**Background**

We supply machine builders who put robots into small MIG/MAG welding cells. Their customers weld brackets, frames and pipe stubs in short runs, and find present arms too dear. We need an entry-level six-axis arc welding robot arm on its own pedestal, ready to take a torch. The control cabinet exists already.

**Goals**

- Carry 4 kg at the tool flange, torch included, with its centre of mass up to 70 mm ahead of the flange and 70 mm beside its axis.
- Reach at least 1,300 mm from the base axis to the wrist centre, over at least 200° round the base.
- Turn at 200°/s or more on the three main axes and 380°/s or more on the wrist axes.
- Return to a taught point within ±0.2 mm.
- Sell 300 a year at a works cost of at most €15,000, without the cabinet.

**Constraints**

- Mass with pedestal and torch: at most 185 kg, for the builders' cranes.
- Mean electrical draw: at most 4 kW.
- Surroundings: 0 to 45 °C, welding spatter and grinding dust.
- ISO 10218-1 applies. The main axes must be stopped at the ends of their travel even if the control fails, and no axis may drop when power is cut.
- Some builders will leave out the pedestal. Their frames have four M16 threads on a 240 mm square.
- Tool interface: ISO 9409-1-40-4-M6. Torch hose: Euro central connection, 30 mm outside diameter.
- Cabinet: six servo drives; its cables end in heavy-duty plugs of sizes 24B and 10B.
- A torch that hits the work must stop the arm and be usable again without new teaching.
- The maker is a general machine works. No single tool may cost more than €8,000, and two fitters with a shop crane assemble each arm.

---

**What the load asks of each axis**

The worst static case is the arm stretched out level. I estimate 20 kg for the upper arm, 15 for the elbow, 6 for the forearm and 2 for the wrist, plus 4 kg of payload.

| Axis | Needed | Rated / peak |
|---|---|---|
| 1 base | no static load; about 44 kg m² to turn | 395 / 1,030 N m |
| 2 shoulder | (20×0.31 + 15×0.70 + 6×1.07 + 2×1.31 + 4×1.47) × 9.81 ≈ 310 N m | 395 / 1,030 N m |
| 3 elbow | (15×0.08 + 6×0.45 + 2×0.69 + 4×0.85) × 9.81 ≈ 85 N m | 198 / 270 N m |
| 4 forearm roll | 4 × 9.81 × 0.178 ≈ 7 N m | 33 / 95 N m |
| 5 wrist bend | the same 7 N m | 16 / 34 N m |
| 6 flange roll | 4 × 9.81 × 0.07 ≈ 2.7 N m | 5.4 / 18 N m |

Axis 1 reaches its full 4.0 rad/s in about 0.45 s at rated torque (44 × 4.0 / 395).

**Reach, hose and arm shape**

1. **Link lengths.** The shoulder stands 150 mm ahead of the base axis. The upper arm is 620 mm long, and the forearm 682 mm with a 105 mm offset, a diagonal of 690 mm. Together they reach 1,460 mm.
2. **Torch hose outside, solid wrist.** A hollow wrist would guide the hose better. But a 30 mm hose needs more than 30 mm of bore through the reducers of axes 4 and 6, and the largest bore here is 29 mm. Bigger hollow units there work against the cost aim, so the hose slides through a guide above the elbow. It ends in a Euro adapter behind the elbow.
3. **One-sided upper arm.** A fork would need a second bearing at each end and a wider casting. The reducers' main bearings carry the overhang instead, and motors 2 and 3 lie on their axes on the other side.
4. **Forked forearm.** The wrist is 75 mm wide in a 78 mm gap. A strain wave reducer carries it on one side and a floating ball bearing in a separate cheek on the other. The cheek comes off, so the wrist goes in from the side.

**Gearing that keeps the point**

5. **Main axes: cycloidal reducers, 97 to 1.** A planetary gearhead with 3 arc minutes of play would move the wire by 0.00087 × 1,870 = 1.6 mm, far over the target. Axes 1 and 2 each have a 1.5 kW motor and a pinion of the same type. Two 2 kW motors would raise the sum of the nameplates from 4.1 to 5.1 kW, well over the 4 kW that may be drawn.
6. **Axis 4: motor beside the axis.** An in-line motor would block the way of the wrist leads. A belt (24 to 36 teeth) turns a hollow strain wave unit, 75 to 1 in all, and an acetal sleeve with a 22 mm bore lines it for four leads.
7. **Axis 5: motor in the forearm.** The motor is 95 mm long and can't lie in the 78 mm fork. It sits 142 mm behind the axis and drives by belt, also 75 to 1.
8. **Axis 6: motor in the wrist housing**, straight into a 50 to 1 unit.

**Weight where it costs torque**

9. **Elbow and forearm in cast aluminium A356.** Each kilogram at the elbow costs 7 N m at the shoulder, which has 85 N m to spare.
10. **Upper arm and turret in ductile iron.** A kilogram in the middle of the upper arm costs only 3 N m, and iron is more than twice as stiff as aluminium.
11. **Pedestal as an empty welded column.** It is 500 mm high, which keeps the upper arm's end over 50 mm off the floor with axis 2 at 160°. Filling it with concrete would damp it, but adds about 17 litres × 2.3 = 39 kg and breaks the 185 kg limit. The base bolts on by four M16 on the 240 mm square, so the arm also goes onto a builder's frame, which must then carry the connector box as well.

**Stopping a runaway, surviving a knock**

12. **Axis 1 stops.** A 30 mm steel dog under the turret meets a polyurethane buffer 2° past the range. At full speed and reach, with the drive cut, it takes 44 × 4.0² / 2 = 352 J. Over 19 mm of travel that is 18.5 kN on average. At twice that, the dog bends at 37 kN × 21 mm / 2,650 mm³ = 290 MPa. But a failed control can leave the drive pushing: 1,030 N m at 133 mm adds 7.7 kN, so the peak is 2 × (18.5 + 7.7) = 52 kN and about 410 MPa. Normalised C45 yields at about 305, so the dog is of 42CrMo4, quenched and tempered to yield at 750 MPa. Its seat in the turret is 50 mm deep. At 32 mm the mouth would be pressed at 430 MPa; at 50 mm it is 52 kN × (6 × 21 + 4 × 50) / (30 × 50²) = 226 MPa, less than a tenth under the 250 or so at which common ductile iron yields. As the doubling is assumed, that is no pass yet: the iron's grade must be fixed and the peak force worked out. Still missing is the proof that the turret's nose round the seat and the buffer's lug bear 52 kN: both must be worked out before release, and the model has no strengthening for it yet.
13. **Axes 2 and 3** have buffers too, but shorter ones that are changed after a full-speed runaway. No sum yet shows that the upper arm's stop and lug, the turret's rib and the elbow's pad block and buffer boss bear that blow with the drive pushing; it must be done before release.
14. **Brakes.** Every motor has one. At the shoulder, 10 N m × 97 holds 970 N m.
15. **Collision sensor.** A bought, spring-loaded unit trips at 15 N m, about 50 N at the nozzle, opens the stop circuit and reseats itself. It gives 8°, about 42 mm at the nozzle; the highest speed from which the arm stops within that is still to be calculated. Dowels locate the torch's stem and clamp, so the taught point survives a change of torch.

**Leads past six joints**

16. **Loops outside the joints.** With ±120° on axis 1, a hanging conduit is enough and no hollow base joint is needed. Thirteen leads run from a connector box on the pedestal to the turret, and nine (all but those of motors 1 and 2) go on to the elbow. The leads of motors 5 and 6 part at M12 plugs behind the elbow, so the forearm comes off without opening the wrist.
17. **Axis 5 crossing.** The cores of motor 6 lie in two flat sleeves wound round the axis like a clock spring. They bend and don't twist.

**Making 300 a year**

- Sand castings: base (cast iron), turret, upper arm, elbow housing, forearm, connector box. The €8,000 limit per tool rules out permanent moulds for the large pieces.
- Laser-cut sheet, folded where needed: pedestal shells, brackets, covers, motor plates, gaskets.
- Turned: pinions (then hobbed, hardened and ground), pulleys, hub, flanges, rings, trunnion.
- Milled from solid: wrist housing, cheek, tensioners, torch stem and clamp.
- Bought: motors, reducers, belts, bearing, seals, buffers, connectors, collision sensor, torch.

**Assembly and service**

1. Weld, machine and paint the pedestal.
2. Join turret, reducer 1 and base; lift them by four eyebolts onto the pedestal.
3. Fit motor 1, reducer 2, motor 2 and the upper arm.
4. Build the elbow on the bench and bolt it to the arm.
5. Build forearm and wrist on the bench; ream and dowel the cheek in place; screw the forearm to the elbow's hub.
6. Pull in the leads; fit connector box, brackets and torch; set the zeros with a gauge in the keyways.

In service, grease goes right through each cycloidal reducer between two plugs. The roll belt is checked through a lidded window. The encoder cells come out with a hatch and are changed one at a time.

**Check against the brief**

| Target | Verdict |
|---|---|
| 4 kg at 70 / 70 mm | met on static torque at all six axes |
| 1,300 mm reach, 200° | met: 1,460 mm, 240° |
| 200 and 380°/s | met: 230°/s, and 430°/s or more |
| ±0.2 mm | to be tested |
| 185 kg | met: 166 kg by estimate |
| 4 kW mean | to be tested; the nameplates add up to 4.1 kW |
| 0 to 45 °C, spatter, dust | to be tested; the covers of belts, wrist and connector box lie on NBR gaskets or sealant |
| ISO 10218-1 stops and brakes | missed so far: all are fitted, but the nose round axis 1's dog and the buffer's lug have still to be worked out for 52 kN, and the stops of axes 2 and 3 for their own blows; stops to be tested |
| Flange, M16 square, Euro connection, 24B and 10B | met; without the pedestal, the builder's frame must carry the connector box |
| Knock without new teaching | to be tested; the sensor is rated to reseat within 0.03 mm |
| €15,000 | not costed; served by the outside hose, one type of motor and pinion for axes 1 and 2, and sand castings |
| €8,000 per tool | not costed |
| Two fitters, shop crane | met: the crane lifts turret, reducer 1 and base together; after that the heaviest lift is the upper arm, an estimated 20 kg |

Weak spots I accept:

- Full speed turns the motors of the main axes at about 3,700 rpm and those of the wrist axes at up to 5,400. That is over their rated 3,000, though under their limit of 6,000, so it is for moves between seams.
- The milled edges of base, turret, upper arm and forearm are broken by hand; the model still has them sharp.
- The wrist leads twist by up to 360° a metre and need cable made for it.

**A torque limit for the forearm's bearing**

Motor 3 could give 590 N m at the elbow. A stop at that torque, which an emergency stop can reach too, would put an estimated 450 N m on reducer 4's bearing, which is rated 258 N m running. So drive 3 is set to at most 270 N m (590 × 258 / 450 = 338, less a fifth for the estimate), at the price of slower starts and stops. Once the drive is cut, the brake's 3.2 × 97 = 310 N m still puts about 310 × 450 / 590 = 236 N m on the bearing, which must be checked by measurement, and reducer 4 is still checked after a runaway.

design.py (build123d, millimetres) builds the pieces and their assembly, and ends with product, the parts list, where each made piece names the folder of its shop programs. Its other words: bodies: what moves as one, the first standing still; joins: how the copies of a body hold; joints: a tree, each at 0 in the pose drawn; couples: gears, screws, belts and cables; cables: drawn only; order: each copy with the way it comes from, and how far; show: about six seconds of the product at work; stands: false if it is held, hung or bolted down; mounted: what a wall, door or bench holds; yearly: how many are made in a year; spec: the ratings, loads, sizes and flows of such a product; drives: what moves each axis; tools: tool points with their payload; tolerances: datums, sizes and fits that matter, by piece. Part 1 of 5:

FILE: design.py
"""Each link is drawn in its own frame: x forward, y toward the upper arm's side, z up, with all axes at zero.
Round pieces and bought units are drawn about their own z axis."""
import math
from bisect import bisect
from functools import cache
from itertools import accumulate
from typing import NamedTuple

from build123d import *


# ------------------------------------------------------------------ kinds of feature
PITCH = {3: 0.5, 4: 0.7, 5: 0.8, 6: 1, 8: 1.25, 10: 1.5, 12: 1.75, 16: 2}  # ISO 261, coarse
CLEAR = {3: 3.4, 4: 4.5, 5: 5.5, 6: 6.6, 8: 9, 10: 11, 12: 13.5, 16: 18}  # ISO 273, medium
CAP_HEAD = {3: (5.5, 2.5), 4: (7, 3), 5: (8.5, 4), 6: (10, 5), 8: (13, 6), 10: (16, 8), 12: (18, 10), 16: (24, 14)}  # ISO 4762: head, key
BUTTON_HEAD = {3: (5.7, 1.65, 2), 4: (7.6, 2.2, 2.5), 5: (9.5, 2.75, 3), 6: (10.5, 3.3, 4)}  # ISO 7380: head, height, key
SUNK_HEAD = {4: (9, 2.5)}  # ISO 10642: head, key
DRILL_POINT = 140
FIT, LARGE_FIT = 0.03, 0.08  # a pilot is this much under its bore: up to 100 across, and over
STOCK = 3  # machining allowance on castings
DRAFT = 2
EDGE_BREAK = 0.5  # on the cut edges of pieces that are too large to tumble
KEYWAY = 5  # across each axis lie two halves of a keyway, which take one gauge when the axis is at zero
CARRIER_PIN, WAVE_PIN, SMALL_PIN = (8, 16), (3, 8), (4, 10)  # the dowels that clock each link and the torch: diameter, length
SLOT_PLAY = (0.04, 1)  # of a dowel in its slot: across, along


class Holes(NamedTuple):
    """Holes along an axis, from the level top to the level floor, at spots on the other two axes."""
    axis: str
    top: float
    floor: float
    spots: list
    d: float
    kind: str = "through"  # through, flat (blind, with a flat floor), blind, tap, tap through, ream, ream through
    sink: tuple = (0, 0)  # counterbore: diameter, depth
    fine: float = 0  # pitch of a fine thread
    cone: float = 0  # diameter of a 90 degree countersink

    @property
    def pitch(self):
        return self.fine or PITCH[self.d]

    @property
    def drill(self):
        """Diameter and depth of the drilled hole."""
        deep = abs(self.top - self.floor)
        if "tap" in self.kind:
            return round((self.d - self.pitch) * 20 + 0.01) / 20, deep + 2.5 * self.pitch * (self.kind == "tap")
        if "ream" in self.kind:
            return self.d - 0.2, deep + 1 * (self.kind == "ream")
        return self.d, deep


class Bore(NamedTuple):
    """A round pocket. cored: the hole that is there before it is cut (d, if only its mouth is chamfered); lead: the chamfer of a seat's mouth."""
    axis: str
    top: float
    floor: float
    spots: list
    d: float
    cored: float = 0
    lead: float = 0


class Pocket(NamedTuple):
    """A pocket, window or faced area inside a chain of circles."""
    axis: str
    top: float
    floor: float
    circles: list


CENTRE = [(0, 0)]


def ring(count, pcd, start=0, at=(0, 0)):
    return [(at[0] + pcd / 2 * math.cos(t), at[1] + pcd / 2 * math.sin(t)) for t in (math.radians(start + 360 * k / count) for k in range(count))]


def grid(across, high, at=(0, 0)):
    return [(at[0] + u * across / 2, at[1] + v * high / 2) for u, v in ((-1, -1), (1, -1), (1, 1), (-1, 1))]


def oblong(u0, u1, v0, v1, r):
    """A rectangle with round corners, as a chain of circles (u, v, radius), counter-clockwise."""
    return [(u0 + r, v0 + r, r), (u1 - r, v0 + r, r), (u1 - r, v1 - r, r), (u0 + r, v1 - r, r)]


def about(at, across, high, r):
    """An oblong about its middle."""
    return oblong(at[0] - across / 2, at[0] + across / 2, at[1] - high / 2, at[1] + high / 2, r)


def mirrored(circles):
    """The right half of an outline, from the bottom up, closed by its mirror image."""
    return circles + [(-u, v, r) for u, v, r in circles[::-1] if u]


def flipped(circles, side):
    """A chain of circles as it is (side 1), or its mirror image across the first axis (-1)."""
    return [(u, side * v, r) for u, v, r in circles[::side]]


def keyway(axis, top, floor, *ends):
    return Pocket(axis, top, floor, [(*end, KEYWAY / 2) for end in ends])


def pin_seats(axis, face, way, spots, pin):
    """Reamed holes for half of a dowel, from a face along the axis (way 1) or against it (-1)."""
    return Holes(axis, face, face + way * (pin[1] + 1) / 2, spots, pin[0], "ream")


def pin_slot(axis, face, way, spots, pin, centre=(0, 0)):
    """A slot for half of a dowel. It points at the pilot or pin that centres the piece, so that this dowel only clocks it."""
    (spot,) = spots
    ends = [[a + side * SLOT_PLAY[1] / 2 * (a - b) / math.dist(spot, centre) for a, b in zip(spot, centre)] for side in (-1, 1)]
    return Pocket(axis, face, face + way * (pin[1] + 1) / 2, [(*end, (pin[0] + SLOT_PLAY[0]) / 2) for end in ends])


def rims(circles, low, high, skim=0):
    """The chamfers round a plate's lower and upper face. The upper one is deeper by what is faced off there."""
    return Pocket("Z", low, low + EDGE_BREAK, circles), Pocket("Z", high, high - skim - EDGE_BREAK, circles)


def hole_rims(holes, face, way):
    """The chamfers at the mouths of cut holes, from a face along the axis (way 1) or against it (-1)."""
    return Bore(holes.axis, face, face + way * 10 * EDGE_BREAK, holes.spots, holes.d, cored=holes.d, lead=EDGE_BREAK)


def belt_centres(teeth, small, large):
    """The distance between two pulleys under a belt of so many teeth."""
    free = BELT_PITCH * (teeth - (small + large) / 2) / 4
    return free + math.sqrt(free ** 2 - (BELT_PITCH * (large - small) / math.pi) ** 2 / 8)


class Servo(NamedTuple):
    frame: float
    length: float
    pilot: float
    pcd: float
    screw: int
    flange: float
    shaft: float
    reach: float  # of the shaft, from the flange
    key: float  # 0: a flat
    plug: float  # the thread of its round plugs; 0: flat, latching plugs
    end_screw: int
    watts: int
    torque: float
    brake: float
    grams: int
    tapped: bool = False  # its flange is screwed from the front

    def holes(self, turn=0):
        spots = ring(4 if self.frame > 40 else 2, self.pcd, 45 + turn)
        return Holes("Z", 0, -self.flange, spots, self.screw, "tap through") if self.tapped else Holes("Z", -self.flange, 0, spots, CLEAR[self.screw])

    def inside(self):
        """The journal's diameter, a bearing's width, and the levels of front bearing, rear bearing, brake disc and encoder."""
        wide, rear, encoder = round(0.09 * self.frame), -round(0.55 * self.length), -round(0.85 * self.length)
        return self.shaft + 1, wide, -2 - wide, rear, (rear - wide + encoder) / 2, encoder

    def sockets(self):
        """Encoder and power socket, on the +y face."""
        if not self.plug:
            return [(0.15 * self.frame, -share * self.length) for share in (0.74, 0.55)]
        return [(-0.16 * self.frame, -0.87 * self.length), (0.16 * self.frame, -0.66 * self.length)]

    def end_thread(self):
        return Holes("Z", self.reach, self.reach - 2.5 * self.end_screw, CENTRE, self.end_screw, "tap through")


class Cycloid(NamedTuple):
    """z = 0 is the case's seat; the motor is below, the output face above."""
    od: float
    body: float
    pcd: float
    count: int
    screw: int
    flange: float
    back: float
    out: float
    out_d: float
    out_pcd: float
    out_screw: int
    module: float
    torque: int
    grams: int

    def holes(self):
        return Holes("Z", self.flange, 0, ring(self.count, self.pcd, 180 / self.count), CLEAR[self.screw])

    def pairs(self, start=0):
        return [spot for side in (-PAIR_ANGLE, PAIR_ANGLE) for spot in ring(3, self.out_pcd, start + side)]

    def threads(self):
        return Holes("Z", self.out, self.out - 1.7 * self.out_screw, self.pairs(), self.out_screw, "tap through")

    def pin(self, start=0):
        """The dowel stands between the screws of the first pair."""
        return ring(1, self.out_pcd, start)

    def pin_seat(self):
        return pin_seats("Z", self.out, -1, self.pin(), CARRIER_PIN)

    def cranks(self):
        return ring(3, self.module * (PINION_TEETH + CRANK_TEETH), 60)

    def room(self):
        """Where the two cycloid discs lie, between the carrier's flanges."""
        return GEAR_ROOM + 8 - self.back, self.out - 2 * self.out_screw


class Wave(NamedTuple):
    """z = 0 is the flange's seat; the input is at -z, the output face at +z."""
    size: int
    od: float
    flange: tuple
    pcd: float
    count: int
    screw: int
    body: float
    span: tuple
    out: float
    out_d: float
    out_pcd: float
    out_count: int
    out_screw: int
    end: float  # the input hub's end
    hub: float
    shaft: float
    bore: float
    torque: float
    peak: float
    tilt: int  # the moment that its bearing takes while it runs
    grams: int

    @property
    def recess(self):
        """The centring recess of the output face."""
        return self.out_pcd - 3 * self.out_screw

    @property
    def cup(self):
        """The flexspline's diameter, and the level of its floor."""
        return round(2.54 * self.size, 1), self.out - 2.2 * self.out_screw - 1

    def spots(self, start=0):
        return ring(self.count, self.pcd, start)

    def pin_seat(self):
        return pin_seats("Z", self.out, -1, ring(1, self.out_pcd), WAVE_PIN)

    def threads(self):
        return Holes("Z", self.out, self.out - 2.2 * self.out_screw, ring(self.out_count, self.out_pcd, 180 / self.out_count), self.out_screw, "tap through")


# ------------------------------------------------------------------ axes
PEDESTAL_H = 500  # the elbow clears the floor with axis 2 at its end
SHOULDER_X, SHOULDER_Z = 150, 220
UPPER_ARM_L = 620
ELBOW_OFFSET = 105
FOREARM_L = 682
FLANGE_X = 94
POSE = (-40, -28, 1, 0, 26, 0)
RANGES = ((-120, 120), (-90, 160), (-200, 80), (-190, 190), (-140, 140), (-360, 360))
SPEEDS = (230, 230, 230, 430, 430, 630)
PAYLOAD = 4

# ------------------------------------------------------------------ motors, reducers and belts
MOTOR_110 = Servo(110, 167, 95, 130, 8, 12, 19, 23, 6, 23, 5, 1500, 4.8, 10, 6400)  # axes 1 and 2
MOTOR_80 = Servo(80, 148, 70, 90, 6, 8, 14, 21, 5, 17, 4, 750, 2.4, 3.2, 3200)  # axis 3
MOTOR_60 = Servo(60, 112, 50, 70, 4, 6, 11, 30, 0, 12, 0, 200, 0.64, 1.3, 1300)  # axis 4
MOTOR_40 = Servo(40, 95, 30, 46, 4, 5, 8, 25, 0, 0, 0, 100, 0.32, 0.35, 620)  # axis 5
MOTOR_40S = Servo(40, 82, 30, 46, 4, 5, 8, 25, 0, 0, 3, 50, 0.16, 0.35, 480, True)  # axis 6
PILOT_L, SHAFT_FLAT, KEY_PROUD, RUN = 2.5, 0.6, 2.5, 0.06  # RUN: the play of what turns inside a bought unit
SOCKET_TURNS = (0, 0, -90, -90, 180, 180)  # the angled sockets swivel
FLAT_PLUG, FLAT_SOCKET, FLAT_BARB, FLAT_LEAD_Z = (22, 13, 11.5), (12, 10, 7), 0.3, 7.5  # the plugs of motors 5 and 6
SEAM, OIL_SEAL_W = 0.6, 4  # the joints of a motor's shields; the shaft seal of a motor that runs in grease

CYCLOID_1 = Cycloid(190, 160, 175, 16, 8, 18, 38, 38, 136, 96, 12, 1.25, 412, 9300)
CYCLOID_2 = Cycloid(159, 135, 147, 16, 6, 16, 22, 43, 114, 78, 12, 1.25, 412, 6300)
CYCLOID_3 = Cycloid(133, 113, 123, 16, 5, 15, 21, 41, 96, 68, 10, 1, 245, 3800)
PINION_TEETH, CRANK_TEETH, RING_PINS = 15, 36, 40
CYCLOID_RATIO = 1 + RING_PINS * CRANK_TEETH / PINION_TEETH
GEAR_SHIFT, BACKLASH, GEAR_FACE, GEAR_ROOM = 0.3, 0.1, 10, 13
PAIR_ANGLE = 22  # the output screws stand in three pairs
ECCENTRIC, RING_PIN_D, RING_PIN_IN, CRANK_D, CAM_D, CARRIER_BORE = 0.9, 4, 7, 12, 17, 24
CASE_SHORT, O_RING_CORD, LIP_PRESS = 7, 2, 0.6  # the case ends this far under the output face; a seal's lip is drawn so far into its shaft
GREASE_HOLE, DRAIN_RING = 10, 16  # the hole in the middle of each output face, and the O-ring round it
MOTOR_GAP = {MOTOR_110: 37, MOTOR_80: 35}  # from the motor's flange to the back of its reducer
PINION_START, PINION_WALL, PINION_FACE, PINION_RELIEF = 4, 4.5, 12, 11.5  # the relief lets the hob run out

WAVE_RATIO = 50
WAVE_4 = Wave(25, 115, (0, 9), 102, 12, 4, 90, (-27.5, 20), 21, 76, 57, 12, 4, -33.5, 42, 35, 29, 39, 98, 258, 1900)
WAVE_5 = Wave(17, 78, (-5, 0), 71, 8, 3, 64, (-5, 13.5), 16, 48, 38, 8, 3, -10, 20, 18, 0, 16, 34, 64, 480)
WAVE_6 = Wave(14, 73, (0, 6), 65, 8, 3, 56, (-14, 11), 12, 45, 34, 8, 3, -18, 16, 14, 12, 5.4, 18, 41, 450)
WAVE_4_HOLES = Holes("Z", WAVE_4.flange[1], 0, WAVE_4.spots(), CLEAR[4])
WAVE_4_INPUT = Holes("Z", WAVE_4.end, WAVE_4.end + 5.5, ring(6, 35.5), 3, "tap through")
WAVE_5_HOLES = Holes("Z", WAVE_5.flange[0], 0, WAVE_5.spots(), CLEAR[3])
WAVE_5_INPUT = Holes("Z", WAVE_5.end, WAVE_5.end + 6.5, ring(4, 13), 3, "tap through")
WAVE_6_HOLES = Holes("Z", WAVE_6.flange[1], 0, WAVE_6.spots(22.5), CLEAR[3], sink=(6, 3))
WAVE_6_FLOOR, SPIGOT_L = 3, 2  # the wave generator's floor on the shaft's end; the spigots in the output faces

BELT_PITCH, BELT_W, BELT_BACK, BELT_LAND = 5, 9, 1.17, 0.57  # HTD 5M
BELT_TOOTH = [(0.55, 1.9), (1.3, 1.2), (1.55, 0)]  # half a tooth: along the belt, depth
GROOVE_W, GROOVE_DEPTH = 3.3, 2.2
BELT_4, BELT_5 = (60, 24, 36), (77, 16, 24)  # teeth of belt, motor pulley, driven pulley
BELT_4_C, BELT_5_C = belt_centres(*BELT_4), belt_centres(*BELT_5)
PULLEY_HUB, PULLEY_RIM, PULLEY_LIP, PULLEY_FACE, PULLEY_SET = 7, 1.2, 2, 10.3, 4
SLIDE_T, SLIDE_TRAVEL, BELT_SLACK = 5, 4, 4  # the sliding motor plates; motor 4 comes so much nearer to hook its belt on
TENSIONER, TENSIONER_GAP, TENSIONER_H, TENSION_SCREW_L = (8, 26, 9), 3, 4.5, 16
TENSIONER_OUTLINE = oblong(-TENSIONER[0] / 2, TENSIONER[0] / 2, -TENSIONER[1] / 2, TENSIONER[1] / 2, 1)
TENSIONER_HOLES = Holes("Z", TENSIONER[2], 0, [(0, -9), (0, 9)], CLEAR[3])
TENSIONER_THREAD = Holes("X", TENSIONER[0] / 2, -TENSIONER[0] / 2, [(0, TENSIONER_H)], 4, "tap through")

# ------------------------------------------------------------------ stop buffers, grease plugs, conduits
BUFFER_D, BUFFER_H = 34, 18
BUFFER_HOLE = Holes("Z", BUFFER_H, 0, CENTRE, CLEAR[10], sink=(18, 10))
BASE_BUFFER_D, BASE_BUFFER_H = 32, 30  # struck on its end, it gives 19 mm before the dog reaches its screw
BASE_BUFFER_HOLE = Holes("Z", BASE_BUFFER_H, 0, CENTRE, CLEAR[6], sink=(11, BASE_BUFFER_H - 5))
DOG_D, DOG_X, DOG_Z, DOG_PRESS = 30, 133, (36, 117), 0.05  # the stop dog of axis 1 hangs from the turret's nose: where, from and to in z; its interference in the H7 bore
PAD_D, PAD_H = 18, 15  # it gives 6 mm; then the lug bears on its screw and the block, before the arm reaches the cable bracket
PAD_HOLE = Holes("Z", PAD_H, 0, CENTRE, CLEAR[5], sink=(9.5, PAD_H - 4))
PLUG_D, PLUG_L, PLUG_COLLAR = 10, 8, (14, 3)  # DIN 908 M10 x 1; the flush plugs are DIN 906
CONDUIT_D, HOSE_D = 34.5, 30  # corrugated conduit NW 29 up the arm, 35% full; the torch hose
TRUNK_D, TRUNK_BORE = 38, 32  # corrugated conduit NW 32 from the box to the turret, 61% full
LEAD_D = 3  # the collision sensor's lead, and the earth wires
LEADS = [(4.5, power) for power in (12, 12, 10, 6, 6, 6)] + [(LEAD_D,)]  # each motor's encoder lead and power lead, and the sensor's lead
BUNDLE = (((-6.5, 12), (7.5, 6.2)), ((-6.5, -12), (7.5, -6.2)), ((-6.5, -7), (-2, 0)),  # where they lie in a conduit: across, up
          ((-11, -5.2), (-1, -10.5)), ((-6.5, 7), (-10.5, 0)), ((-11, 5.2), (-1, 10.5)), ((3.5, -12.5),))
HOSE_GUIDE_D = 35  # the hose slides through it as the wrist turns
LOCK_WASHER = (6.5, 10.8, 1.8)  # wedge-locking pair for M6
CLIP_W, CLIP_T, CLIP_LEG, CLIP_ARM = 16, 2.5, 2.5, 9  # P-clip: width, band with liner, both legs, from the bore to the screw
CLIP_HOLE = Holes("Z", CLIP_LEG, 0, CENTRE, CLEAR[6])
SHEET, BRACKET_T, BRACKET_R = 3, 6, 6

# ------------------------------------------------------------------ pedestal (z = 0 is the base's mounting face)
FOOTPRINT, LUG, LUG_R, SIDE_RECESS = 285, 72, 22, 8
HALF = FOOTPRINT / 2
TOP_PLATE_T, FOOT_PLATE, FOOT_PLATE_T = 25, 400, 20
FOOT_OUTLINE = about(CENTRE[0], FOOT_PLATE, FOOT_PLATE, LUG_R)
FLOOR_HOLES = Holes("Z", FOOT_PLATE_T, 0, grid(330, 330), 22)
RECESS_R, RECESS_LIP = 7, 2  # the corners of the top plate's recessed sides
TOP_PLATE_CORNER = [(HALF - SIDE_RECESS + RECESS_R, HALF - LUG - RECESS_R, -RECESS_R), (HALF - RECESS_LIP, HALF - LUG + RECESS_LIP, RECESS_LIP), (HALF - LUG_R, HALF - LUG_R, LUG_R)]
TOP_PLATE_CORNER += [(v, u, r) for u, v, r in TOP_PLATE_CORNER[1::-1]]
TOP_PLATE_OUTLINE = mirrored(flipped(TOP_PLATE_CORNER, -1) + TOP_PLATE_CORNER)
PEDESTAL_BORE = 140
COLUMN, COLUMN_CHAMFER, COLUMN_T, COLUMN_R, COLUMN_GAP = 212, 39, 6, 8, 0.1
TOP_PLATE_SKIM = 1  # the four seats of the base are faced after welding
TOP_PLATE_Z = TOP_PLATE_SKIM - TOP_PLATE_T
COLUMN_H = PEDESTAL_H + TOP_PLATE_Z - FOOT_PLATE_T
ACCESS, ACCESS_WINDOW, ACCESS_Z, ACCESS_T, ACCESS_PLATE_T = (124, 112), (90, 70), -102, 40, 4
ACCESS_SPOTS = grid(106, 84)
ACCESS_THREADS = Holes("Z", ACCESS_T, ACCESS_T - 12, ACCESS_SPOTS, 6, "tap")
ACCESS_HOLES = Holes("Z", ACCESS_PLATE_T, 0, ACCESS_SPOTS, CLEAR[6])
EARTH_FLANGE, EARTH_FLANGE_T, EARTH_BODY, EARTH_BACK = 38, 3, 16, -18
EARTH_HOLES = Holes("Z", EARTH_FLANGE_T, 0, grid(29, 29), CLEAR[3])
EARTH_THREADS = Holes("Z", ACCESS_PLATE_T, 0, EARTH_HOLES.spots, 3, "tap through")
ANCHOR_SPOTS = grid(240, 240)
DOWEL_SPOTS, DOWEL_D, DOWEL_L = [(-86, -126), (86, 126)], 10, 24
ANCHOR_THREADS = Holes("Z", 0, TOP_PLATE_Z, ANCHOR_SPOTS, 16, "tap through")
TOP_PLATE_DOWELS = Holes("Z", 0, -DOWEL_L / 2, DOWEL_SPOTS, DOWEL_D, "ream")
LUG_SEATS = [oblong(u - 45, u + 45, v - 45, v + 45, 12) for u, v in grid(FOOTPRINT - LUG, FOOTPRINT - LUG)]
TOP_PLATE_SEATS = [Pocket("Z", TOP_PLATE_SKIM, 0, lug) for lug in LUG_SEATS]
FOOT_RIMS, TOP_PLATE_RIMS = rims(FOOT_OUTLINE, 0, FOOT_PLATE_T), rims(TOP_PLATE_OUTLINE, TOP_PLATE_Z, TOP_PLATE_SKIM, TOP_PLATE_SKIM)
PEDESTAL_OPENING = Holes("Z", FOOT_PLATE_T, TOP_PLATE_Z, CENTRE, PEDESTAL_BORE)  # through both plates
FOOT_HOLE_RIMS = [[hole_rims(holes, face, way) for holes in (PEDESTAL_OPENING, FLOOR_HOLES)] for face, way in ((0, 1), (FOOT_PLATE_T, -1))]
OPENING_RIMS = [hole_rims(PEDESTAL_OPENING, face, way) for face, way in ((TOP_PLATE_Z, 1), (TOP_PLATE_SKIM, -1))]
DRAIN_SPOTS = ring(4, 182, 15)  # drain holes, by which the mill's fixture holds the piece
TOP_PLATE_DRAINS = Holes("Z", TOP_PLATE_SKIM, TOP_PLATE_Z, DRAIN_SPOTS, CLEAR[6])
FOOT_DRAINS = Holes("Z", FOOT_PLATE_T, 0, DRAIN_SPOTS, CLEAR[6])  # inside the column

# ------------------------------------------------------------------ base
BASE_GAP, BASE_DECK, BASE_LUG_H, BASE_BOSS = 4, 24, 28, ((128, 24), (106, 44))
OUTPUT_1_Z, BASE_WEB_Z = 30, 14
# Each stop of axis 1 is a buffer on a cast lug. They are drawn in the turret's frame, as it stands when its dog meets them, 2 degrees past the range
STOPS = {side: Rot(0, 0, side * (RANGES[0][1] + 2) - 90) for side in (1, -1)}
STOP_AT, STOP_FACE, STOP_TOP = (DOG_X, 46), DOG_D / 2 + BASE_BUFFER_H, 60  # the buffer's x and z; the lug's face and top
STOP_LUG = [(145, 61, 5), (104, 78, 5), (112, STOP_FACE + 5 - STOCK, 5), (145, STOP_FACE + 5 - STOCK, 5)]
STOP_SEATS = {side: Pocket("Z", STOP_TOP, BASE_LUG_H + 1, flipped(oblong(STOP_AT[0] - 23, STOP_AT[0] + 24, STOP_FACE - 14, STOP_FACE, 6.5), side)) for side in STOPS}
STOP_THREADS = {side: Holes("Y", side * STOP_FACE, side * (STOP_FACE + 13), [STOP_AT], 6, "tap") for side in STOPS}
ANCHOR_SINKS = Bore("Z", BASE_LUG_H + 4, 15, ANCHOR_SPOTS, 32)
ANCHOR_HOLES = Holes("Z", 0, ANCHOR_SINKS.floor, ANCHOR_SPOTS, CLEAR[16])
WASHER = (17, 30, 3)  # ISO 7089 M16
BASE_OUTPUT_HOLES = Holes("Z", BASE_WEB_Z, OUTPUT_1_Z, CYCLOID_1.pairs(90), CLEAR[12])
BASE_PIN = pin_slot("Z", OUTPUT_1_Z, -1, CYCLOID_1.pin(90), CARRIER_PIN)
BASE_PLUG = Holes("Z", BASE_WEB_Z, OUTPUT_1_Z, CENTRE, PLUG_D, "tap through", fine=1)
EYEBOLT_THREADS = Holes("Z", BASE_GAP, BASE_LUG_H + 1, grid(246, 114), 10, "tap through")  # four DIN 580 eyebolts lift the robot, and come out again
BASE_TROUGH_Z = 39
BASE_CUTS = {
    "jig": [Holes("Z", BASE_TROUGH_Z, BASE_GAP, DRAIN_SPOTS, CLEAR[6])],
    "below": [Pocket("Z", -STOCK, 0, lug) for lug in LUG_SEATS]
             + [Bore("Z", BASE_GAP, BASE_WEB_Z, CENTRE, 128), BASE_OUTPUT_HOLES, BASE_PLUG, ANCHOR_HOLES, EYEBOLT_THREADS, Holes("Z", 0, DOWEL_L / 2 + 1, DOWEL_SPOTS, DOWEL_D, "ream")],
    "above": [Bore("Z", BASE_TROUGH_Z + 1, OUTPUT_1_Z + 4, CENTRE, CYCLOID_1.body + 4), Bore("Z", OUTPUT_1_Z + 4, OUTPUT_1_Z, CENTRE, CYCLOID_1.out_d, lead=0.5),
              Bore("Z", OUTPUT_1_Z, OUTPUT_1_Z - 0.75 * O_RING_CORD, CENTRE, DRAIN_RING + 2 * O_RING_CORD),
              ANCHOR_SINKS, Bore("Z", BASE_LUG_H + 5, BASE_LUG_H - 1, EYEBOLT_THREADS.spots, 27), BASE_PIN, keyway("Z", BASE_BOSS[1][1] + 1, BASE_TROUGH_Z + 1, (-96, 0), (-113, 0))],
}

# ------------------------------------------------------------------ connector box, on the pedestal's back, below all that turns
LID_T, GASKET_T, GASKET_W = 4, 1, 8
BOX_W, BOX_Z, BOX_DEPTH, BOX_WALL, BOX_BACK = 176, (-194, -48), 78, 6, COLUMN / 2 + GASKET_T
BOX_RIM, BOX_FLOOR, BOX_MID = BOX_BACK + BOX_DEPTH, BOX_BACK + BOX_WALL + 1, sum(BOX_Z) / 2
BOX_OUTLINE = oblong(-BOX_W / 2, BOX_W / 2, *BOX_Z, 12)
BOX_LID_SPOTS = grid(BOX_W - 18, BOX_Z[1] - BOX_Z[0] - 18, (0, BOX_MID))
BOARD, BOARD_T, BOARD_AT = (76, 40), 1.6, (10, -81)
BOARD_IN, BOARD_OUT, PLUG_PITCH, PLUG_TOP = (31, 0), (10, 12), 2, 7.3  # the plugs of the cells and the encoders
BOARD_HOLES = Holes("Z", BOARD_T, 0, grid(68, 32), 3.2)
HOLDER, HOLDER_FLOOR, CELL, CELL_PITCH = (58, 34, 12), 2, (14.5, 50.5), 8
CELL_SPOTS = [(side * CELL_PITCH, HOLDER_FLOOR + CELL[0] / 2) for side in (-1, 1)]
HOLDER_HOLES = Holes("Z", HOLDER_FLOOR, 0, [(-15, 0), (15, 0)], CLEAR[3])
BOX_BOSSES = [(BOARD_AT[0] + u, BOARD_AT[1] + v) for u, v in BOARD_HOLES.spots]
BOX_BOSS_Y = BOX_FLOOR + 4
# The cells sit on the lid of a hatch in the box's side, and come out with it on slack leads; they are changed one at a time.
HATCH, HATCH_T, HATCH_WINDOW, HATCH_X, HATCH_AT = (64, 90), 8, (42, 66), BOX_W / 2 + 3, (BOX_FLOOR + 33, BOX_MID)
HATCH_HOLES = Holes("Z", HATCH_T, 0, grid(HATCH[0] - 12, HATCH[1] - 12), CLEAR[4])
HATCH_THREADS = Holes("Z", 0, 5, [(v, u) for u, v in HOLDER_HOLES.spots], 3, "tap")  # blind, so that the lid is tight
# The earth bar has a terminal for each protective conductor, and lies on two bare bosses.
BAR, BAR_AT, BAR_PITCH, BAR_WAYS, BAR_WAY_Z = (9, 80, 9), (64, BOX_MID), 7, 8, 3.5
BAR_HOLES = Holes("Z", BAR[2], 0, [(0, side * (BAR[1] / 2 - 6)) for side in (-1, 1)], CLEAR[4])
BAR_BOSSES = [(BAR_AT[0], BAR_AT[1] + v) for u, v in BAR_HOLES.spots]
# The earth screw goes through the pedestal's wall, in a window of the box's back, with a ring terminal on a toothed washer on each side.
STUD_AT, STUD_D, LUG_T, LUG_BARREL = (8, -130), 5, 1, (4, 5, 13)  # the barrel's diameter, start and end
TOOTHED_WASHER, STUD_NUT = (5.3, 10, 0.6), (8, 4.7)  # DIN 6798 A; ISO 4032
STUD_WINDOW = oblong(STUD_AT[0] - 9, STUD_AT[0] + 35, STUD_AT[1] - 9, STUD_AT[1] + 9, 6.5)
FITTING_AT, FITTING_Z, FITTING_L, FITTING_FLANGE = (0, BOX_BACK + 33), BOX_Z[0] + 2, 36, (52, 5)
FITTING_HOLES = Holes("Z", FITTING_FLANGE[1], 0, grid(40, 40), CLEAR[4])
BOX_HOLES = Holes("Y", BOX_FLOOR + 3, BOX_BACK, grid(96, 58, (0, -139)), CLEAR[6], sink=(14, 4.5))
BOX_GASKET_W = 146  # covers the holes in the box's back
SHELL_THREADS = Holes("Y", -COLUMN / 2, COLUMN_T - COLUMN / 2, [(u, v + PEDESTAL_H - FOOT_PLATE_T) for u, v in BOX_HOLES.spots], 6, "tap through")
STUD_THREAD = SHELL_THREADS._replace(spots=[(-STUD_AT[0], STUD_AT[1] + PEDESTAL_H - FOOT_PLATE_T)], d=STUD_D)
BOX_CUTS = {
    "back": [Pocket("Y", BOX_BACK - STOCK, BOX_BACK, oblong(-BOX_W / 2 - 4, BOX_W / 2 + 4, BOX_Z[0] - 4, BOX_Z[1] + 4, 12)), Holes("Y", BOX_BACK, BOX_BOSS_Y + 2, BOX_BOSSES, 3, "tap through"),
             Holes("Y", BOX_BACK, BOX_BOSS_Y + 2, BAR_BOSSES, 4, "tap through"), Pocket("Y", BOX_BACK, BOX_FLOOR + 2, STUD_WINDOW)],
    "rim": [Pocket("Y", BOX_RIM + 2, BOX_RIM, oblong(-BOX_W / 2 - 3, BOX_W / 2 + 3, BOX_Z[0] - 3, BOX_Z[1] + 3, 12)), Holes("Y", BOX_BOSS_Y + 2.5, BOX_BOSS_Y, BOX_BOSSES + BAR_BOSSES, 14, "flat"),
            BOX_HOLES, Holes("Y", BOX_RIM, BOX_RIM - 10, BOX_LID_SPOTS, 4, "tap")],
    "below": [Pocket("Z", BOX_Z[0] - 2, FITTING_Z, oblong(-29, 29, FITTING_AT[1] - 29, FITTING_AT[1] + 29, 6.5)), Bore("Z", FITTING_Z, FITTING_Z + 10, [FITTING_AT], TRUNK_BORE + 3),
              Holes("Z", FITTING_Z, FITTING_Z + 10, [(FITTING_AT[0] + u, FITTING_AT[1] + v) for u, v in FITTING_HOLES.spots], 4, "tap through")],
    "side": [Pocket("X", HATCH_X + STOCK + 1, HATCH_X, about(HATCH_AT, HATCH[0] + 10, HATCH[1] + 10, 10.5)), Pocket("X", HATCH_X, HATCH_X - 13, about(HATCH_AT, *HATCH_WINDOW, 6.5)),
             Holes("X", HATCH_X, HATCH_X - 12, [(HATCH_AT[0] + u, HATCH_AT[1] + v) for u, v in HATCH_HOLES.spots], 4, "tap through")],
}
POWER_CONNECTOR, SIGNAL_CONNECTOR = (140, -128), (93, -75)  # bulkhead housings, sizes 24B and 10B of EN 175301-801: length, level
CONNECTORS = (POWER_CONNECTOR, SIGNAL_CONNECTOR)
CONNECTOR_W, CONNECTOR_H, CONNECTOR_FLANGE, CONNECTOR_BACK, CONNECTOR_PITCH, MODULE_PITCH = 45, 29, 4, 9, 32, 14.6
LID_HOLES = Holes("Z", LID_T, 0, [(u, v - BOX_MID) for u, v in BOX_LID_SPOTS], CLEAR[4])
LID_THREADS = Holes("Z", LID_T, 0, [spot for long, level in CONNECTORS for spot in grid(long - 10, CONNECTOR_PITCH, (0, BOX_MID - level))], 4, "tap through")

# ------------------------------------------------------------------ turret
SEAT_1_Z = OUTPUT_1_Z + CYCLOID_1.out
DECK_Z = SEAT_1_Z + CYCLOID_1.back + MOTOR_GAP[MOTOR_110]
TURRET_Z, TURRET_ROOF = 60, 110
TURRET_FOOT = [(TURRET_Z - 2 * STOCK, -111, 111, -111, 111, 2), (84, -112, 112, -112, 112, 2), (112, -111, 118, -98, 101, 2.2), (DECK_Z + 2 * STOCK, -105, 148, -67, 69, 2.8)]  # z, x0, x1, y0, y1, fullness
SHOULDER = [(SHOULDER_X, SHOULDER_Z)]
DRUM_2_R, DRUM_Y, SEAT_2_Y, TURRET_SIDE = 86, 88, 68, 78
MOTOR_2_Y = SEAT_2_Y - CYCLOID_2.back - MOTOR_GAP[MOTOR_110]
DRUM_2_BACK, MOTOR_1_ROOM = 30, 59
SHOULDER_KEY, ELBOW_KEY = (78, 88), (65, 76)  # the radii between which the zeroing keyways run
TURRET_WALL = [(-62, 96, 20), (96, 86, 18), (SHOULDER_X, SHOULDER_Z, 79), (-82, 120, 20)]  # the side wall from foot to drum: x, z, radius
TURRET_BUFFERS, TURRET_BUFFER_Y = [(124, 115), (47, 186)], 70
STOP_RIB, STOP_RIB_Y = [(*spot, 15) for spot in TURRET_BUFFERS], DRUM_Y - 1  # the buffers lie in its hollow ends, so it takes the blow off their screws
TURRET_NOSE, TURRET_NOSE_Z = [(94, -32, 7), (DOG_X, -5, 24), (DOG_X, 5, 24), (94, 32, 7)], (65, 123)  # it passes over the buffers, and inside the anchor bolts
DOG_BORE = Bore("Z", TURRET_NOSE_Z[0] + 2, DOG_Z[1], [(DOG_X, 0)], DOG_D, lead=0.5)
DOG_VENT = Holes("Z", DOG_BORE.floor, TURRET_NOSE_Z[1] + 1, [(DOG_X, -6)], 6)
TAIL_SPOTS = [(-88, -14), (-88, 26)]
TURRET_PLUGS = [Holes("Z", DECK_Z, TURRET_ROOF, [(-67, -8)], PLUG_D, "tap through", fine=1),
                Holes("Y", DRUM_2_BACK - 1, 45, ring(1, 136, 90, SHOULDER[0]), PLUG_D, "tap", (16, 3), 1)]
MOTOR_1_THREADS = Holes("Z", TURRET_ROOF, DECK_Z + STOCK + 2, MOTOR_110.holes().spots, 8, "tap through")  # the fixture holds by them; sealed from below
TURRET_CUTS = {
    "below": [Bore("Z", TURRET_Z - 2 * STOCK, TURRET_Z, CENTRE, 232, 150), Bore("Z", TURRET_Z, SEAT_1_Z, CENTRE, CYCLOID_1.od + 2, 150),
              Bore("Z", SEAT_1_Z, TURRET_ROOF - 2, CENTRE, CYCLOID_1.body, 150, 0.8), Holes("Z", SEAT_1_Z, SEAT_1_Z + 14, CYCLOID_1.holes().spots, 8, "tap"),
              Bore("Z", TURRET_ROOF, DECK_Z + 6, CENTRE, MOTOR_110.pilot, 86, 0.2), MOTOR_1_THREADS, keyway("Z", TURRET_Z, TURRET_Z + 3, (0, -94), (0, -113)),
              Bore("Z", TURRET_NOSE_Z[0] - 1, DOG_BORE.top, DOG_BORE.spots, DOG_D + 6), DOG_BORE, DOG_VENT],
    "deck, front": [Pocket("Z", DECK_Z + STOCK + 2, DECK_Z, oblong(-20, 55.5, -80, 55.5, 10.5))],
    "deck, rear": [Pocket("Z", DECK_Z + STOCK + 2, DECK_Z, oblong(-122, 5, -80, 55.5, 10.5)), Bore("Z", DECK_Z, DECK_Z - 9, CENTRE, MOTOR_110.pilot, MOTOR_110.pilot, 0.5),
                   TURRET_PLUGS[0], Holes("Z", DECK_Z, DECK_Z - 12, TAIL_SPOTS, 6, "tap")],
    "arm side": [Bore("Y", DRUM_Y + STOCK, DRUM_Y, SHOULDER, 2 * DRUM_2_R + 4, 126), Bore("Y", DRUM_Y, SEAT_2_Y, SHOULDER, CYCLOID_2.od + 2, 126),
                 Bore("Y", SEAT_2_Y, 43, SHOULDER, CYCLOID_2.body, 126, 0.8), Bore("Y", 41, MOTOR_2_Y - STOCK - 1, SHOULDER, MOTOR_110.pilot, 86, 0.2),
                 Holes("Y", SEAT_2_Y, SEAT_2_Y - 12, ring(CYCLOID_2.count, CYCLOID_2.pcd, 180 / CYCLOID_2.count, SHOULDER[0]), 6, "tap"),
                 Pocket("Y", STOP_RIB_Y + STOCK, STOP_RIB_Y, [(u, v, r + 1) for u, v, r in STOP_RIB]),
                 Bore("Y", STOP_RIB_Y + STOCK, TURRET_BUFFER_Y, TURRET_BUFFERS, BUFFER_D + 0.4), keyway("Y", DRUM_Y, DRUM_Y - 4, *((SHOULDER_X - r, SHOULDER_Z) for r in SHOULDER_KEY)),
                 Holes("Y", TURRET_BUFFER_Y, TURRET_BUFFER_Y - 15, TURRET_BUFFERS[:1], 10, "tap"), Holes("Y", TURRET_BUFFER_Y, MOTOR_1_ROOM - 1, TURRET_BUFFERS[1:], 10, "tap through")],
    "motor side": [Pocket("Y", 1, MOTOR_2_Y, oblong(SHOULDER_X - 64, SHOULDER_X + 64, SHOULDER_Z - 64, SHOULDER_Z + 64, 11)),
                   Bore("Y", MOTOR_2_Y, 42, SHOULDER, MOTOR_110.pilot, MOTOR_110.pilot, 0.5), Holes("Y", MOTOR_2_Y, MOTOR_2_Y + 16, ring(4, MOTOR_110.pcd, 45, SHOULDER[0]), 8, "tap"), TURRET_PLUGS[1]],
}
TAIL_X, TAIL_Y, TAIL_DROP = (-168, -90, -78), (-26, 40, 52, 112), 62  # edges of the cable bracket, and how far its flange hangs
TAIL_HOLES = Holes("Z", DECK_Z + BRACKET_T, DECK_Z, TAIL_SPOTS, CLEAR[6])
TAIL_THREADS = [Holes("Z", DECK_Z + BRACKET_T, DECK_Z, [(-154, 46)], 6, "tap through"), Holes("Y", TAIL_Y[3], TAIL_Y[3] - BRACKET_T, [(-136, 100)], 6, "tap through"),
                Holes("Z", DECK_Z + BRACKET_T, DECK_Z, [(-128, -17)], 6, "tap through")]  # the last is for a clip of the wire feeder's supply

# ------------------------------------------------------------------ upper arm (axis 2 at the origin, axis 3 above it)
ARM_Y, ARM_PARTING, ARM_EDGE, ARM_WALL, ARM_DRAFT = (90, 142), 96, 17, 7, 3
ARM_OUTLINE = mirrored([(0, 0, 86), (247, 168, -200), (1531, 372, -1500), (183, 476, -150), (22, 618, 52), (30, 674, 22)])  # x, z, radius; negative is hollow
ARM_ROOM = mirrored([(25, 116, 14), (423, 260, -400), (9, 522, 14)])  # the cored room
ARM_WINDOWS_Z = (232, 330, 428)
ARM_WINDOWS = [oblong(-11, 11, z - 24, z + 24, 10) for z in ARM_WINDOWS_Z]  # core prints, under the guide plate
ARM_PAD_X, ARM_LUG = 44, (24, 517, 12, 70)  # the lug: x, z, radius, y
ARM_PADS = [oblong(-ARM_PAD_X, ARM_PAD_X, 164, 222, 9), oblong(-36, 36, 400, 456, 9)]
ARM_CLIP_THREADS = Holes("X", -ARM_PAD_X, 10 - ARM_PAD_X, [(106, 181), (106, 205)], 6, "tap")  # for a clamp of the wire feeder's supply
ARM_STOP, ARM_STOP_Y = [(-3, 109, 13), (30, 105, 13)], 80  # meets the turret's buffers
ELBOW_AXIS = [(0, UPPER_ARM_L)]
SEAT_3_Y, ARM_WEB_Y, ARM_RECESS = 69, 127, 104
OUTPUT_2_Y, OUTPUT_3_Y = SEAT_2_Y + CYCLOID_2.out, SEAT_3_Y + CYCLOID_3.out
GUIDE_SPOTS = grid(48, 304, (0, 330))
SHOULDER_HOLES = Holes("Y", ARM_WEB_Y, OUTPUT_2_Y, CYCLOID_2.pairs(30), CLEAR[12])
ELBOW_HOLES = Holes("Y", ARM_WEB_Y, OUTPUT_3_Y, [(u, v + UPPER_ARM_L) for u, v in CYCLOID_3.pairs(30)], CLEAR[10])
ARM_PINS = [pin_slot("Y", OUTPUT_2_Y, 1, CYCLOID_2.pin(30), CARRIER_PIN), pin_slot("Y", OUTPUT_3_Y, 1, [(u, v + UPPER_ARM_L) for u, v in CYCLOID_3.pin(30)], CARRIER_PIN, ELBOW_AXIS[0])]
# Grease goes in at the arm's two ends, along a drilling in each web to the hole in the carrier, through the reducer, and out at the plug beside its motor
GREASE_Y, GREASE_D, ARM_ENDS = 119, 8, (-DRUM_2_R, UPPER_ARM_L + 76)
ARM_PLUGS = [Holes("Z", end, end + way * (PLUG_L + 5), [(0, GREASE_Y)], PLUG_D, "tap", fine=1) for end, way in zip(ARM_ENDS, (1, -1))]
ARM_OUTPUTS = ((OUTPUT_2_Y, CENTRE), (OUTPUT_3_Y, ELBOW_AXIS))
ARM_CUTS = {
    "drains": [Holes("Y", ARM_Y[0] - 2, ARM_Y[0] + ARM_WALL, [(0, z) for z in ARM_WINDOWS_Z], CLEAR[6])],  # the fixture holds the arm by them
    "inner": [Bore("Y", ARM_Y[0] - 1, ARM_Y[0] + 3, CENTRE, CYCLOID_2.od + 2, 100), Bore("Y", ARM_Y[0] + 3, OUTPUT_2_Y - 4, CENTRE, CYCLOID_2.body + 4, 100),
              Bore("Y", OUTPUT_2_Y - 4, OUTPUT_2_Y, CENTRE, CYCLOID_2.out_d, lead=0.5),
              Bore("Y", ARM_Y[0] - 1, OUTPUT_3_Y - 4, ELBOW_AXIS, CYCLOID_3.body + 4, 80), Bore("Y", OUTPUT_3_Y - 4, OUTPUT_3_Y, ELBOW_AXIS, CYCLOID_3.out_d, lead=0.5),
              Bore("Y", ARM_Y[0] - 1, ARM_Y[0] + 2, ELBOW_AXIS, CYCLOID_3.od + 4, 100), *ARM_PINS,  # a cut face over the heads of the case screws
              *(Bore("Y", y, floor, axis, d) for y, axis in ARM_OUTPUTS for floor, d in ((y + 0.75 * O_RING_CORD, DRAIN_RING + 2 * O_RING_CORD), (GREASE_Y + 4.5, GREASE_HOLE))),
              *(keyway("Y", ARM_Y[0] - 1, ARM_Y[0] + 5, *((-r, z) for r in radii)) for radii, z in ((SHOULDER_KEY, 0), (ELBOW_KEY, UPPER_ARM_L)))],
    "outer": [Bore("Y", ARM_Y[1] + 1, ARM_WEB_Y + STOCK, CENTRE + ELBOW_AXIS, ARM_RECESS, 90), Bore("Y", ARM_WEB_Y + STOCK, ARM_WEB_Y, CENTRE + ELBOW_AXIS, ARM_RECESS),
              Bore("Y", ARM_Y[1] + STOCK, ARM_Y[1], GUIDE_SPOTS, 18)],
    "holes": [SHOULDER_HOLES, ELBOW_HOLES, Holes("Y", ARM_Y[1], ARM_Y[1] - 14, GUIDE_SPOTS, 5, "tap"), ARM_CLIP_THREADS, *ARM_PLUGS,
              *(Holes("Z", end, axis[0][1], [(0, GREASE_Y)], GREASE_D, "blind") for end, (y, axis) in zip(ARM_ENDS, ARM_OUTPUTS))],
}
SPACER_D, SPACER_L = 11, 38
GUIDE_Y, GUIDE_TAB, GUIDE_TIES = ARM_Y[1] + SPACER_L, 14, (148, 512)
GUIDE_OUTLINE = mirrored([(10, 144, 4), (20, 162, -6), (36, 175, 7), (428, 330, -400), (36, 485, 7), (20, 498, -6), (10, 516, 4)])
GUIDE_HOLES, GUIDE_RIMS = Holes("Z", SHEET, 0, GUIDE_SPOTS, CLEAR[5]), rims(GUIDE_OUTLINE, 0, SHEET)
CONDUIT_Y, TIE_W, TIE_T = GUIDE_Y - CONDUIT_D / 2, 7.6, 1.5
GUIDE_TIE = [(GUIDE_TAB - 0.1, GUIDE_Y + SHEET - 0.1, 0.2), (0.1 - GUIDE_TAB, GUIDE_Y + SHEET - 0.1, 0.2), (0, CONDUIT_Y, CONDUIT_D / 2)]
ARM_TIE_Z, ARM_TIE = 146, mirrored([(45.3, 93, 3), (46.1, 96, 2.4), (29.9, 125, 17)])

# ------------------------------------------------------------------ elbow (axis 3 at the origin, axis 4 along x above it)
ROLL = [(0, ELBOW_OFFSET)]
DRUM_3_R, DRUM_3_BACK = 72, 34
MOTOR_3_Y = SEAT_3_Y - CYCLOID_3.back - MOTOR_GAP[MOTOR_80]
BARREL_R, BARREL_X, BARREL_WALL, RING_D, RING_T, RING_PCD, RING_PILOT = 88, (60, 145), 8, 190, 10, 170, 150
SEAT_4_X, PARTITION = 110, 10
BULGE_Y, BULGE_H = -134, 43
ELBOW_WEB, WEB_Y, WEB_FAR = [(0, 0, 64), (129, 24, 15), (129, 38, 15)], 57, ((33, -66), 42)  # its side, its near face, its far face's foot and lean
GUSSET, GUSSET_Y = [(0, 0, 56), (100, 60, 15), (92, 148, 15)], (48, 67)
ELBOW_BUFFER, ELBOW_BUFFER_Y = [(110, 54)], 78  # meets the upper arm's lug at one end of axis 3

ELBOW_BUFFER_BOSS = 26  # narrower than the buffer, which has given its travel before the lug reaches the boss
PAD_X, PAD_AT = 27 + PAD_H, [(79, 104)]  # and the pad meets its lug at the other
PAD_BLOCK = oblong(PAD_X - STOCK, 72, 90, 118, 6)
BRACKET_Y, BRACKET_SPOTS = 96, [(124, 95), (124, 115)]
MOTOR_4_AT = (-BELT_4_C, ELBOW_OFFSET)
COVER_4_T = 6
COVER_4 = [(BULGE_Y + 10, -BULGE_H + 10, 10), (0, 0, BULGE_H + 2), (BULGE_Y + 10, BULGE_H - 10, 10)]  # about axis 4
COVER_4_SPOTS = [(27, 27), (-8, -38), (-8, 38), (BULGE_Y + 7, -33), (BULGE_Y + 7, 33)]
COVER_4_TAB = oblong(-48, 4, 20, 138, 10)  # carries the sockets at which the leads of motors 5 and 6 part
FEEDER_Y, FEEDER_AT = BULGE_Y - 6, (100, ELBOW_OFFSET)  # the pad for a wire feeder
FEEDER_OUTLINE = about(FEEDER_AT, 64, 64, 8)
ADAPTER_AT, ADAPTER_FLANGE, ADAPTER_BODY, ADAPTER_THREAD = (-168, 40), (56, 5), (34, 24), (33, 2, 11, 25)  # Euro torch connection: thread M33 x 2, from, to
ADAPTER_TAB = [(BULGE_Y + 10, -10, 10), (-100, BULGE_H - 10, 10), (*ADAPTER_AT, 32)]  # of the cover, beside the feeder's pad
ADAPTER_HOLES = Holes("Z", ADAPTER_FLANGE[1], 0, ring(3, 46, 180), CLEAR[4])
ADAPTER_PINS, HOSE_PLUG_L = ring(3, 20, 150), 96  # the adapter's ends for the sensor's lead, the gas and the welding current
WEB_RECESS = Pocket("X", 132, 110, oblong(-20, 34, -16, 8, 6.5))
ELBOW_PLUGS = Holes("Y", MOTOR_3_Y - STOCK - 1, MOTOR_3_Y + 10, [(-52, 0)], PLUG_D, "tap", (16, STOCK + 1), 1)  # the grease outlet
PARTITION_THREADS = Holes("X", SEAT_4_X, SEAT_4_X - PARTITION, ring(WAVE_4.count, WAVE_4.pcd, 0, ROLL[0]), 4, "tap through")
ELBOW_CUTS = {
    "front": [Bore("X", BARREL_X[1] + 2 * STOCK, BARREL_X[1], ROLL, RING_D + 4, 140), Bore("X", BARREL_X[1], BARREL_X[1] - 5, ROLL, RING_PILOT, 140, 0.5),
              Bore("X", SEAT_4_X + STOCK, SEAT_4_X, ROLL, WAVE_4.od + 5, 80), Bore("X", SEAT_4_X, SEAT_4_X - PARTITION - 1, ROLL, WAVE_4.body, 80, 0.5),
              PARTITION_THREADS, Holes("X", BARREL_X[1], BARREL_X[1] - 12, ring(8, RING_PCD, 22.5, ROLL[0]), 6, "tap"),
              WEB_RECESS, Holes("X", WEB_RECESS.floor, WEB_RECESS.floor - 8, [(-13, 1)], 5, "blind")],
    "rear": [Pocket("X", BARREL_X[0] - 2 * STOCK, BARREL_X[0], [(u, v + ELBOW_OFFSET, r + 0.5) for u, v, r in COVER_4]),
             Pocket("X", BARREL_X[0] - 2 * STOCK, BARREL_X[0], oblong(BULGE_Y - 5, -76, ELBOW_OFFSET - BULGE_H - 9, ELBOW_OFFSET + BULGE_H + 9, 10.5)),
             Pocket("X", BARREL_X[0] - 2 * STOCK, BARREL_X[0], [(u, v + ELBOW_OFFSET, r + 1) for u, v, r in COVER_4_TAB]),
             Holes("X", BARREL_X[0], BARREL_X[0] + 8, [(u, v + ELBOW_OFFSET) for u, v in COVER_4_SPOTS], 4, "tap"), Bore("X", PAD_X - STOCK - 1, PAD_X, PAD_AT, PAD_D + 2)],
    "arm side": [Bore("Y", DRUM_Y + STOCK, DRUM_Y, CENTRE, 2 * DRUM_3_R + 4, 104), Bore("Y", DRUM_Y, SEAT_3_Y, CENTRE, CYCLOID_3.od + 1.5, 104), Bore("Y", SEAT_3_Y, 45, CENTRE, CYCLOID_3.body, 104, 0.8),
                 Holes("Y", SEAT_3_Y, SEAT_3_Y - 11, CYCLOID_3.holes().spots, 5, "tap"), Bore("Y", BARREL_R, ELBOW_BUFFER_Y, ELBOW_BUFFER, BUFFER_D + 3), Holes("Y", ELBOW_BUFFER_Y, ELBOW_BUFFER_Y - 16, ELBOW_BUFFER, 10, "tap"),
                 Pocket("Y", BRACKET_Y + 2 * STOCK + 1, BRACKET_Y, oblong(102, 146, 80, 130, 11)), Holes("Y", BRACKET_Y, BRACKET_Y - 13, BRACKET_SPOTS, 6, "tap"),
                 Bore("Y", 44, MOTOR_3_Y - STOCK - 1, CENTRE, MOTOR_80.pilot, 62, 0.2), keyway("Y", DRUM_Y, DRUM_Y - 4, *((-r, 0) for r in ELBOW_KEY))],
    "motor side": [Pocket("Y", MOTOR_3_Y - STOCK, MOTOR_3_Y, oblong(-45, 45, -45, 45, 10.5)), Bore("Y", MOTOR_3_Y, 45, CENTRE, MOTOR_80.pilot, MOTOR_80.pilot, 0.5), ELBOW_PLUGS,
                   Holes("Y", ELBOW_PLUGS.floor, 46, ELBOW_PLUGS.spots, 6),
                   Pocket("Y", FEEDER_Y - STOCK, FEEDER_Y, [(u, v, r + 3) for u, v, r in FEEDER_OUTLINE]), Holes("Y", FEEDER_Y, FEEDER_Y + 9, grid(48, 48, FEEDER_AT), 6, "tap")],
    "jig": [Holes("Y", MOTOR_3_Y, MOTOR_3_Y + 14, MOTOR_80.holes().spots, 6, "tap"), Holes("X", PAD_X, PAD_X + 10, PAD_AT, 5, "tap")],
}
SLIDE_4, SLIDE_4_SPOTS = (31, 42), grid(36, 73)  # half sizes of the plate, and its screws
SLEEVE, SLEEVE_FLANGE, SLEEVE_L = (27, 22), (46, 3), 99
SLEEVE_HOLES = Holes("Z", -SLEEVE_FLANGE[1], 0, ring(3, 37), CLEAR[3])
SLEEVE_THREADS = Holes("Z", 0, LID_T, SLEEVE_HOLES.spots, 3, "tap through")
GROMMET_L, GROMMET_SPOTS = 10, grid(8, 8)  # the four wrist leads in the sleeve
BELT_WINDOW, BELT_LID = [(0, 0, 31), (-26, -22, 7)], [(0, 0, 39.5), (-25, -25, 14.5)]  # the pulley goes in through the window, and its nose lets a hook at the belt
BELT_LID_HOLES = Holes("Z", 0, LID_T, ring(4, 70), CLEAR[3])
TENSIONER_4_AT = (-BELT_4_C + SLIDE_4[0] + TENSIONER_GAP + TENSIONER[0] / 2, 37)
PARTING_M, PARTING_SOCKET, PARTING_HEX = 12, (-20, 15), 18  # the plugs' thread; a socket's ends, from the tab's face
PARTING_THREADS = Holes("Z", 0, COVER_4_T, grid(24, 24, (-22, 112)), 16, "tap through", fine=1.5)
COVER_4_HOLES = Holes("Z", 0, COVER_4_T, COVER_4_SPOTS, CLEAR[4], cone=SUNK_HEAD[4][0])
COVER_4_THREADS = [Holes("Z", 0, COVER_4_T, [(u - BELT_4_C, v) for u, v in SLIDE_4_SPOTS] + [(ADAPTER_AT[0] + u, ADAPTER_AT[1] - v) for u, v in ADAPTER_HOLES.spots], 4, "tap through"), PARTING_THREADS,
                   Holes("Z", 0, COVER_4_T, BELT_LID_HOLES.spots + [(TENSIONER_4_AT[0], TENSIONER_4_AT[1] + v) for u, v in TENSIONER_HOLES.spots], 3, "tap through")]
BELT_4_X = 70.5
PULLEY_4 = (-11.5, 3.5)  # its two faces, from the end of the reducer's input
PULLEY_4_HOLES = Holes("Z", PULLEY_4[0] + 4, 0, WAVE_4_INPUT.spots, CLEAR[3])
HUB_X, HUB_D, HUB_L, HUB_WEB, HUB_ROOM = SEAT_4_X + WAVE_4.out, 90, 19, 7, 68
HUB_HOLES = Holes("Z", HUB_WEB, 0, WAVE_4.threads().spots, CLEAR[4])
ROOT_FLANGE_D, ROOT_FLANGE_T, NECK_BORE, CABLE_BORE = 98, 8, 38, 30
ROOT_HOLES = Holes("Z", ROOT_FLANGE_T, 0, ring(8, 79), CLEAR[5])
NECK_HOLES = Holes("Z", 0, ROOT_FLANGE_T, ring(8, 54, 22.5), CLEAR[5])
HUB_THREADS = Holes("Z", HUB_L, HUB_L - 10, ROOT_HOLES.spots, 5, "tap")
ROOT_PIN, NECK_PIN = ring(1, 79, 112.5), ring(1, 54)
HUB_PINS = [Holes("Z", HUB_WEB, 0, WAVE_4.pin_seat().spots, WAVE_PIN[0] + 0.1), pin_slot("Z", HUB_L, -1, ROOT_PIN, SMALL_PIN)]
ROOT_PINS = Holes("Z", ROOT_FLANGE_T, 0, ROOT_PIN + NECK_PIN, SMALL_PIN[0], "ream through")
ROLL_KEY = 157.5  # the angle of axis 4's keyway
ROOT_KEYWAY = keyway("Z", ROOT_FLANGE_T, ROOT_FLANGE_T - 3, *ring(1, 88, ROLL_KEY), *ring(1, 100, ROLL_KEY))
RING_KEYWAY = keyway("Z", RING_T, RING_T - 3, *ring(1, 98, ROLL_KEY), *ring(1, 120, ROLL_KEY))
SEAL = (HUB_D, 110, 12)  # DIN 3760 A
SEAL_RING_D, SEAL_RING_L = 130, 15
RING_HOLES = Holes("Z", RING_T, 0, ring(8, RING_PCD, 22.5), CLEAR[6], sink=(11, 5))
RING_SEAL_HOLES = Holes("Z", RING_T, 0, ring(6, 120, 10), CLEAR[4], sink=(8, 3))
SEAL_RING_THREADS = Holes("Z", 0, -SEAL_RING_L, RING_SEAL_HOLES.spots, 4, "tap through")
BRACKET_X, BRACKET_Z = (112, 138, 156, 162, 194), (84, 140, 160, 178)  # edges of the cable bracket: foot, flank, shelf, tab
BRACKET_TAB_X, BRACKET_TAB_Y, BRACKET_SHELF_Y = 124, 56, 30  # the tab is cut back for the upper arm
# The tab is folded short of square and the clip stands aslant on its ear, so that the conduit leads away from the upper arm at the end of axis 3.
BRACKET_EAR, TAB_ANGLE, CLIP_LEAN = oblong(109, 140, BRACKET_TAB_Y, 74, 6), 70, 20
TAB_FOLD = Pos(0, BRACKET_Y - BRACKET_R, BRACKET_Z[3] - BRACKET_T - BRACKET_R)
TAB = TAB_FOLD * Rot(TAB_ANGLE - 90, 0, 0) * TAB_FOLD.inverse()
BRACKET_HOLES = Holes("Y", BRACKET_Y + BRACKET_T, BRACKET_Y, BRACKET_SPOTS, CLEAR[6])
POST_AT, POST_D, POST_L = (178, 46), 26, 60
BRACKET_POST_HOLE = Holes("Z", BRACKET_Z[2] - BRACKET_T, BRACKET_Z[2], [POST_AT], CLEAR[6])
BRACKET_THREAD = Holes("Z", BRACKET_Z[3], BRACKET_Z[3] - BRACKET_T, [(119, 65)], 6, "tap through")
POST_THREADS = [Holes("Z", 0, 14, CENTRE, 6, "tap"), Holes("Z", POST_L, POST_L - 14, CENTRE, 6, "tap")]

# ------------------------------------------------------------------ forearm (axis 4 is x; axis 5 lies along y at FOREARM_L)
ROOT_X = HUB_X + HUB_L + ROOT_FLANGE_T
FORK_Y, FORK_GAP, FORK_X, FORK_END = 62, 39, 592, FOREARM_L + 48
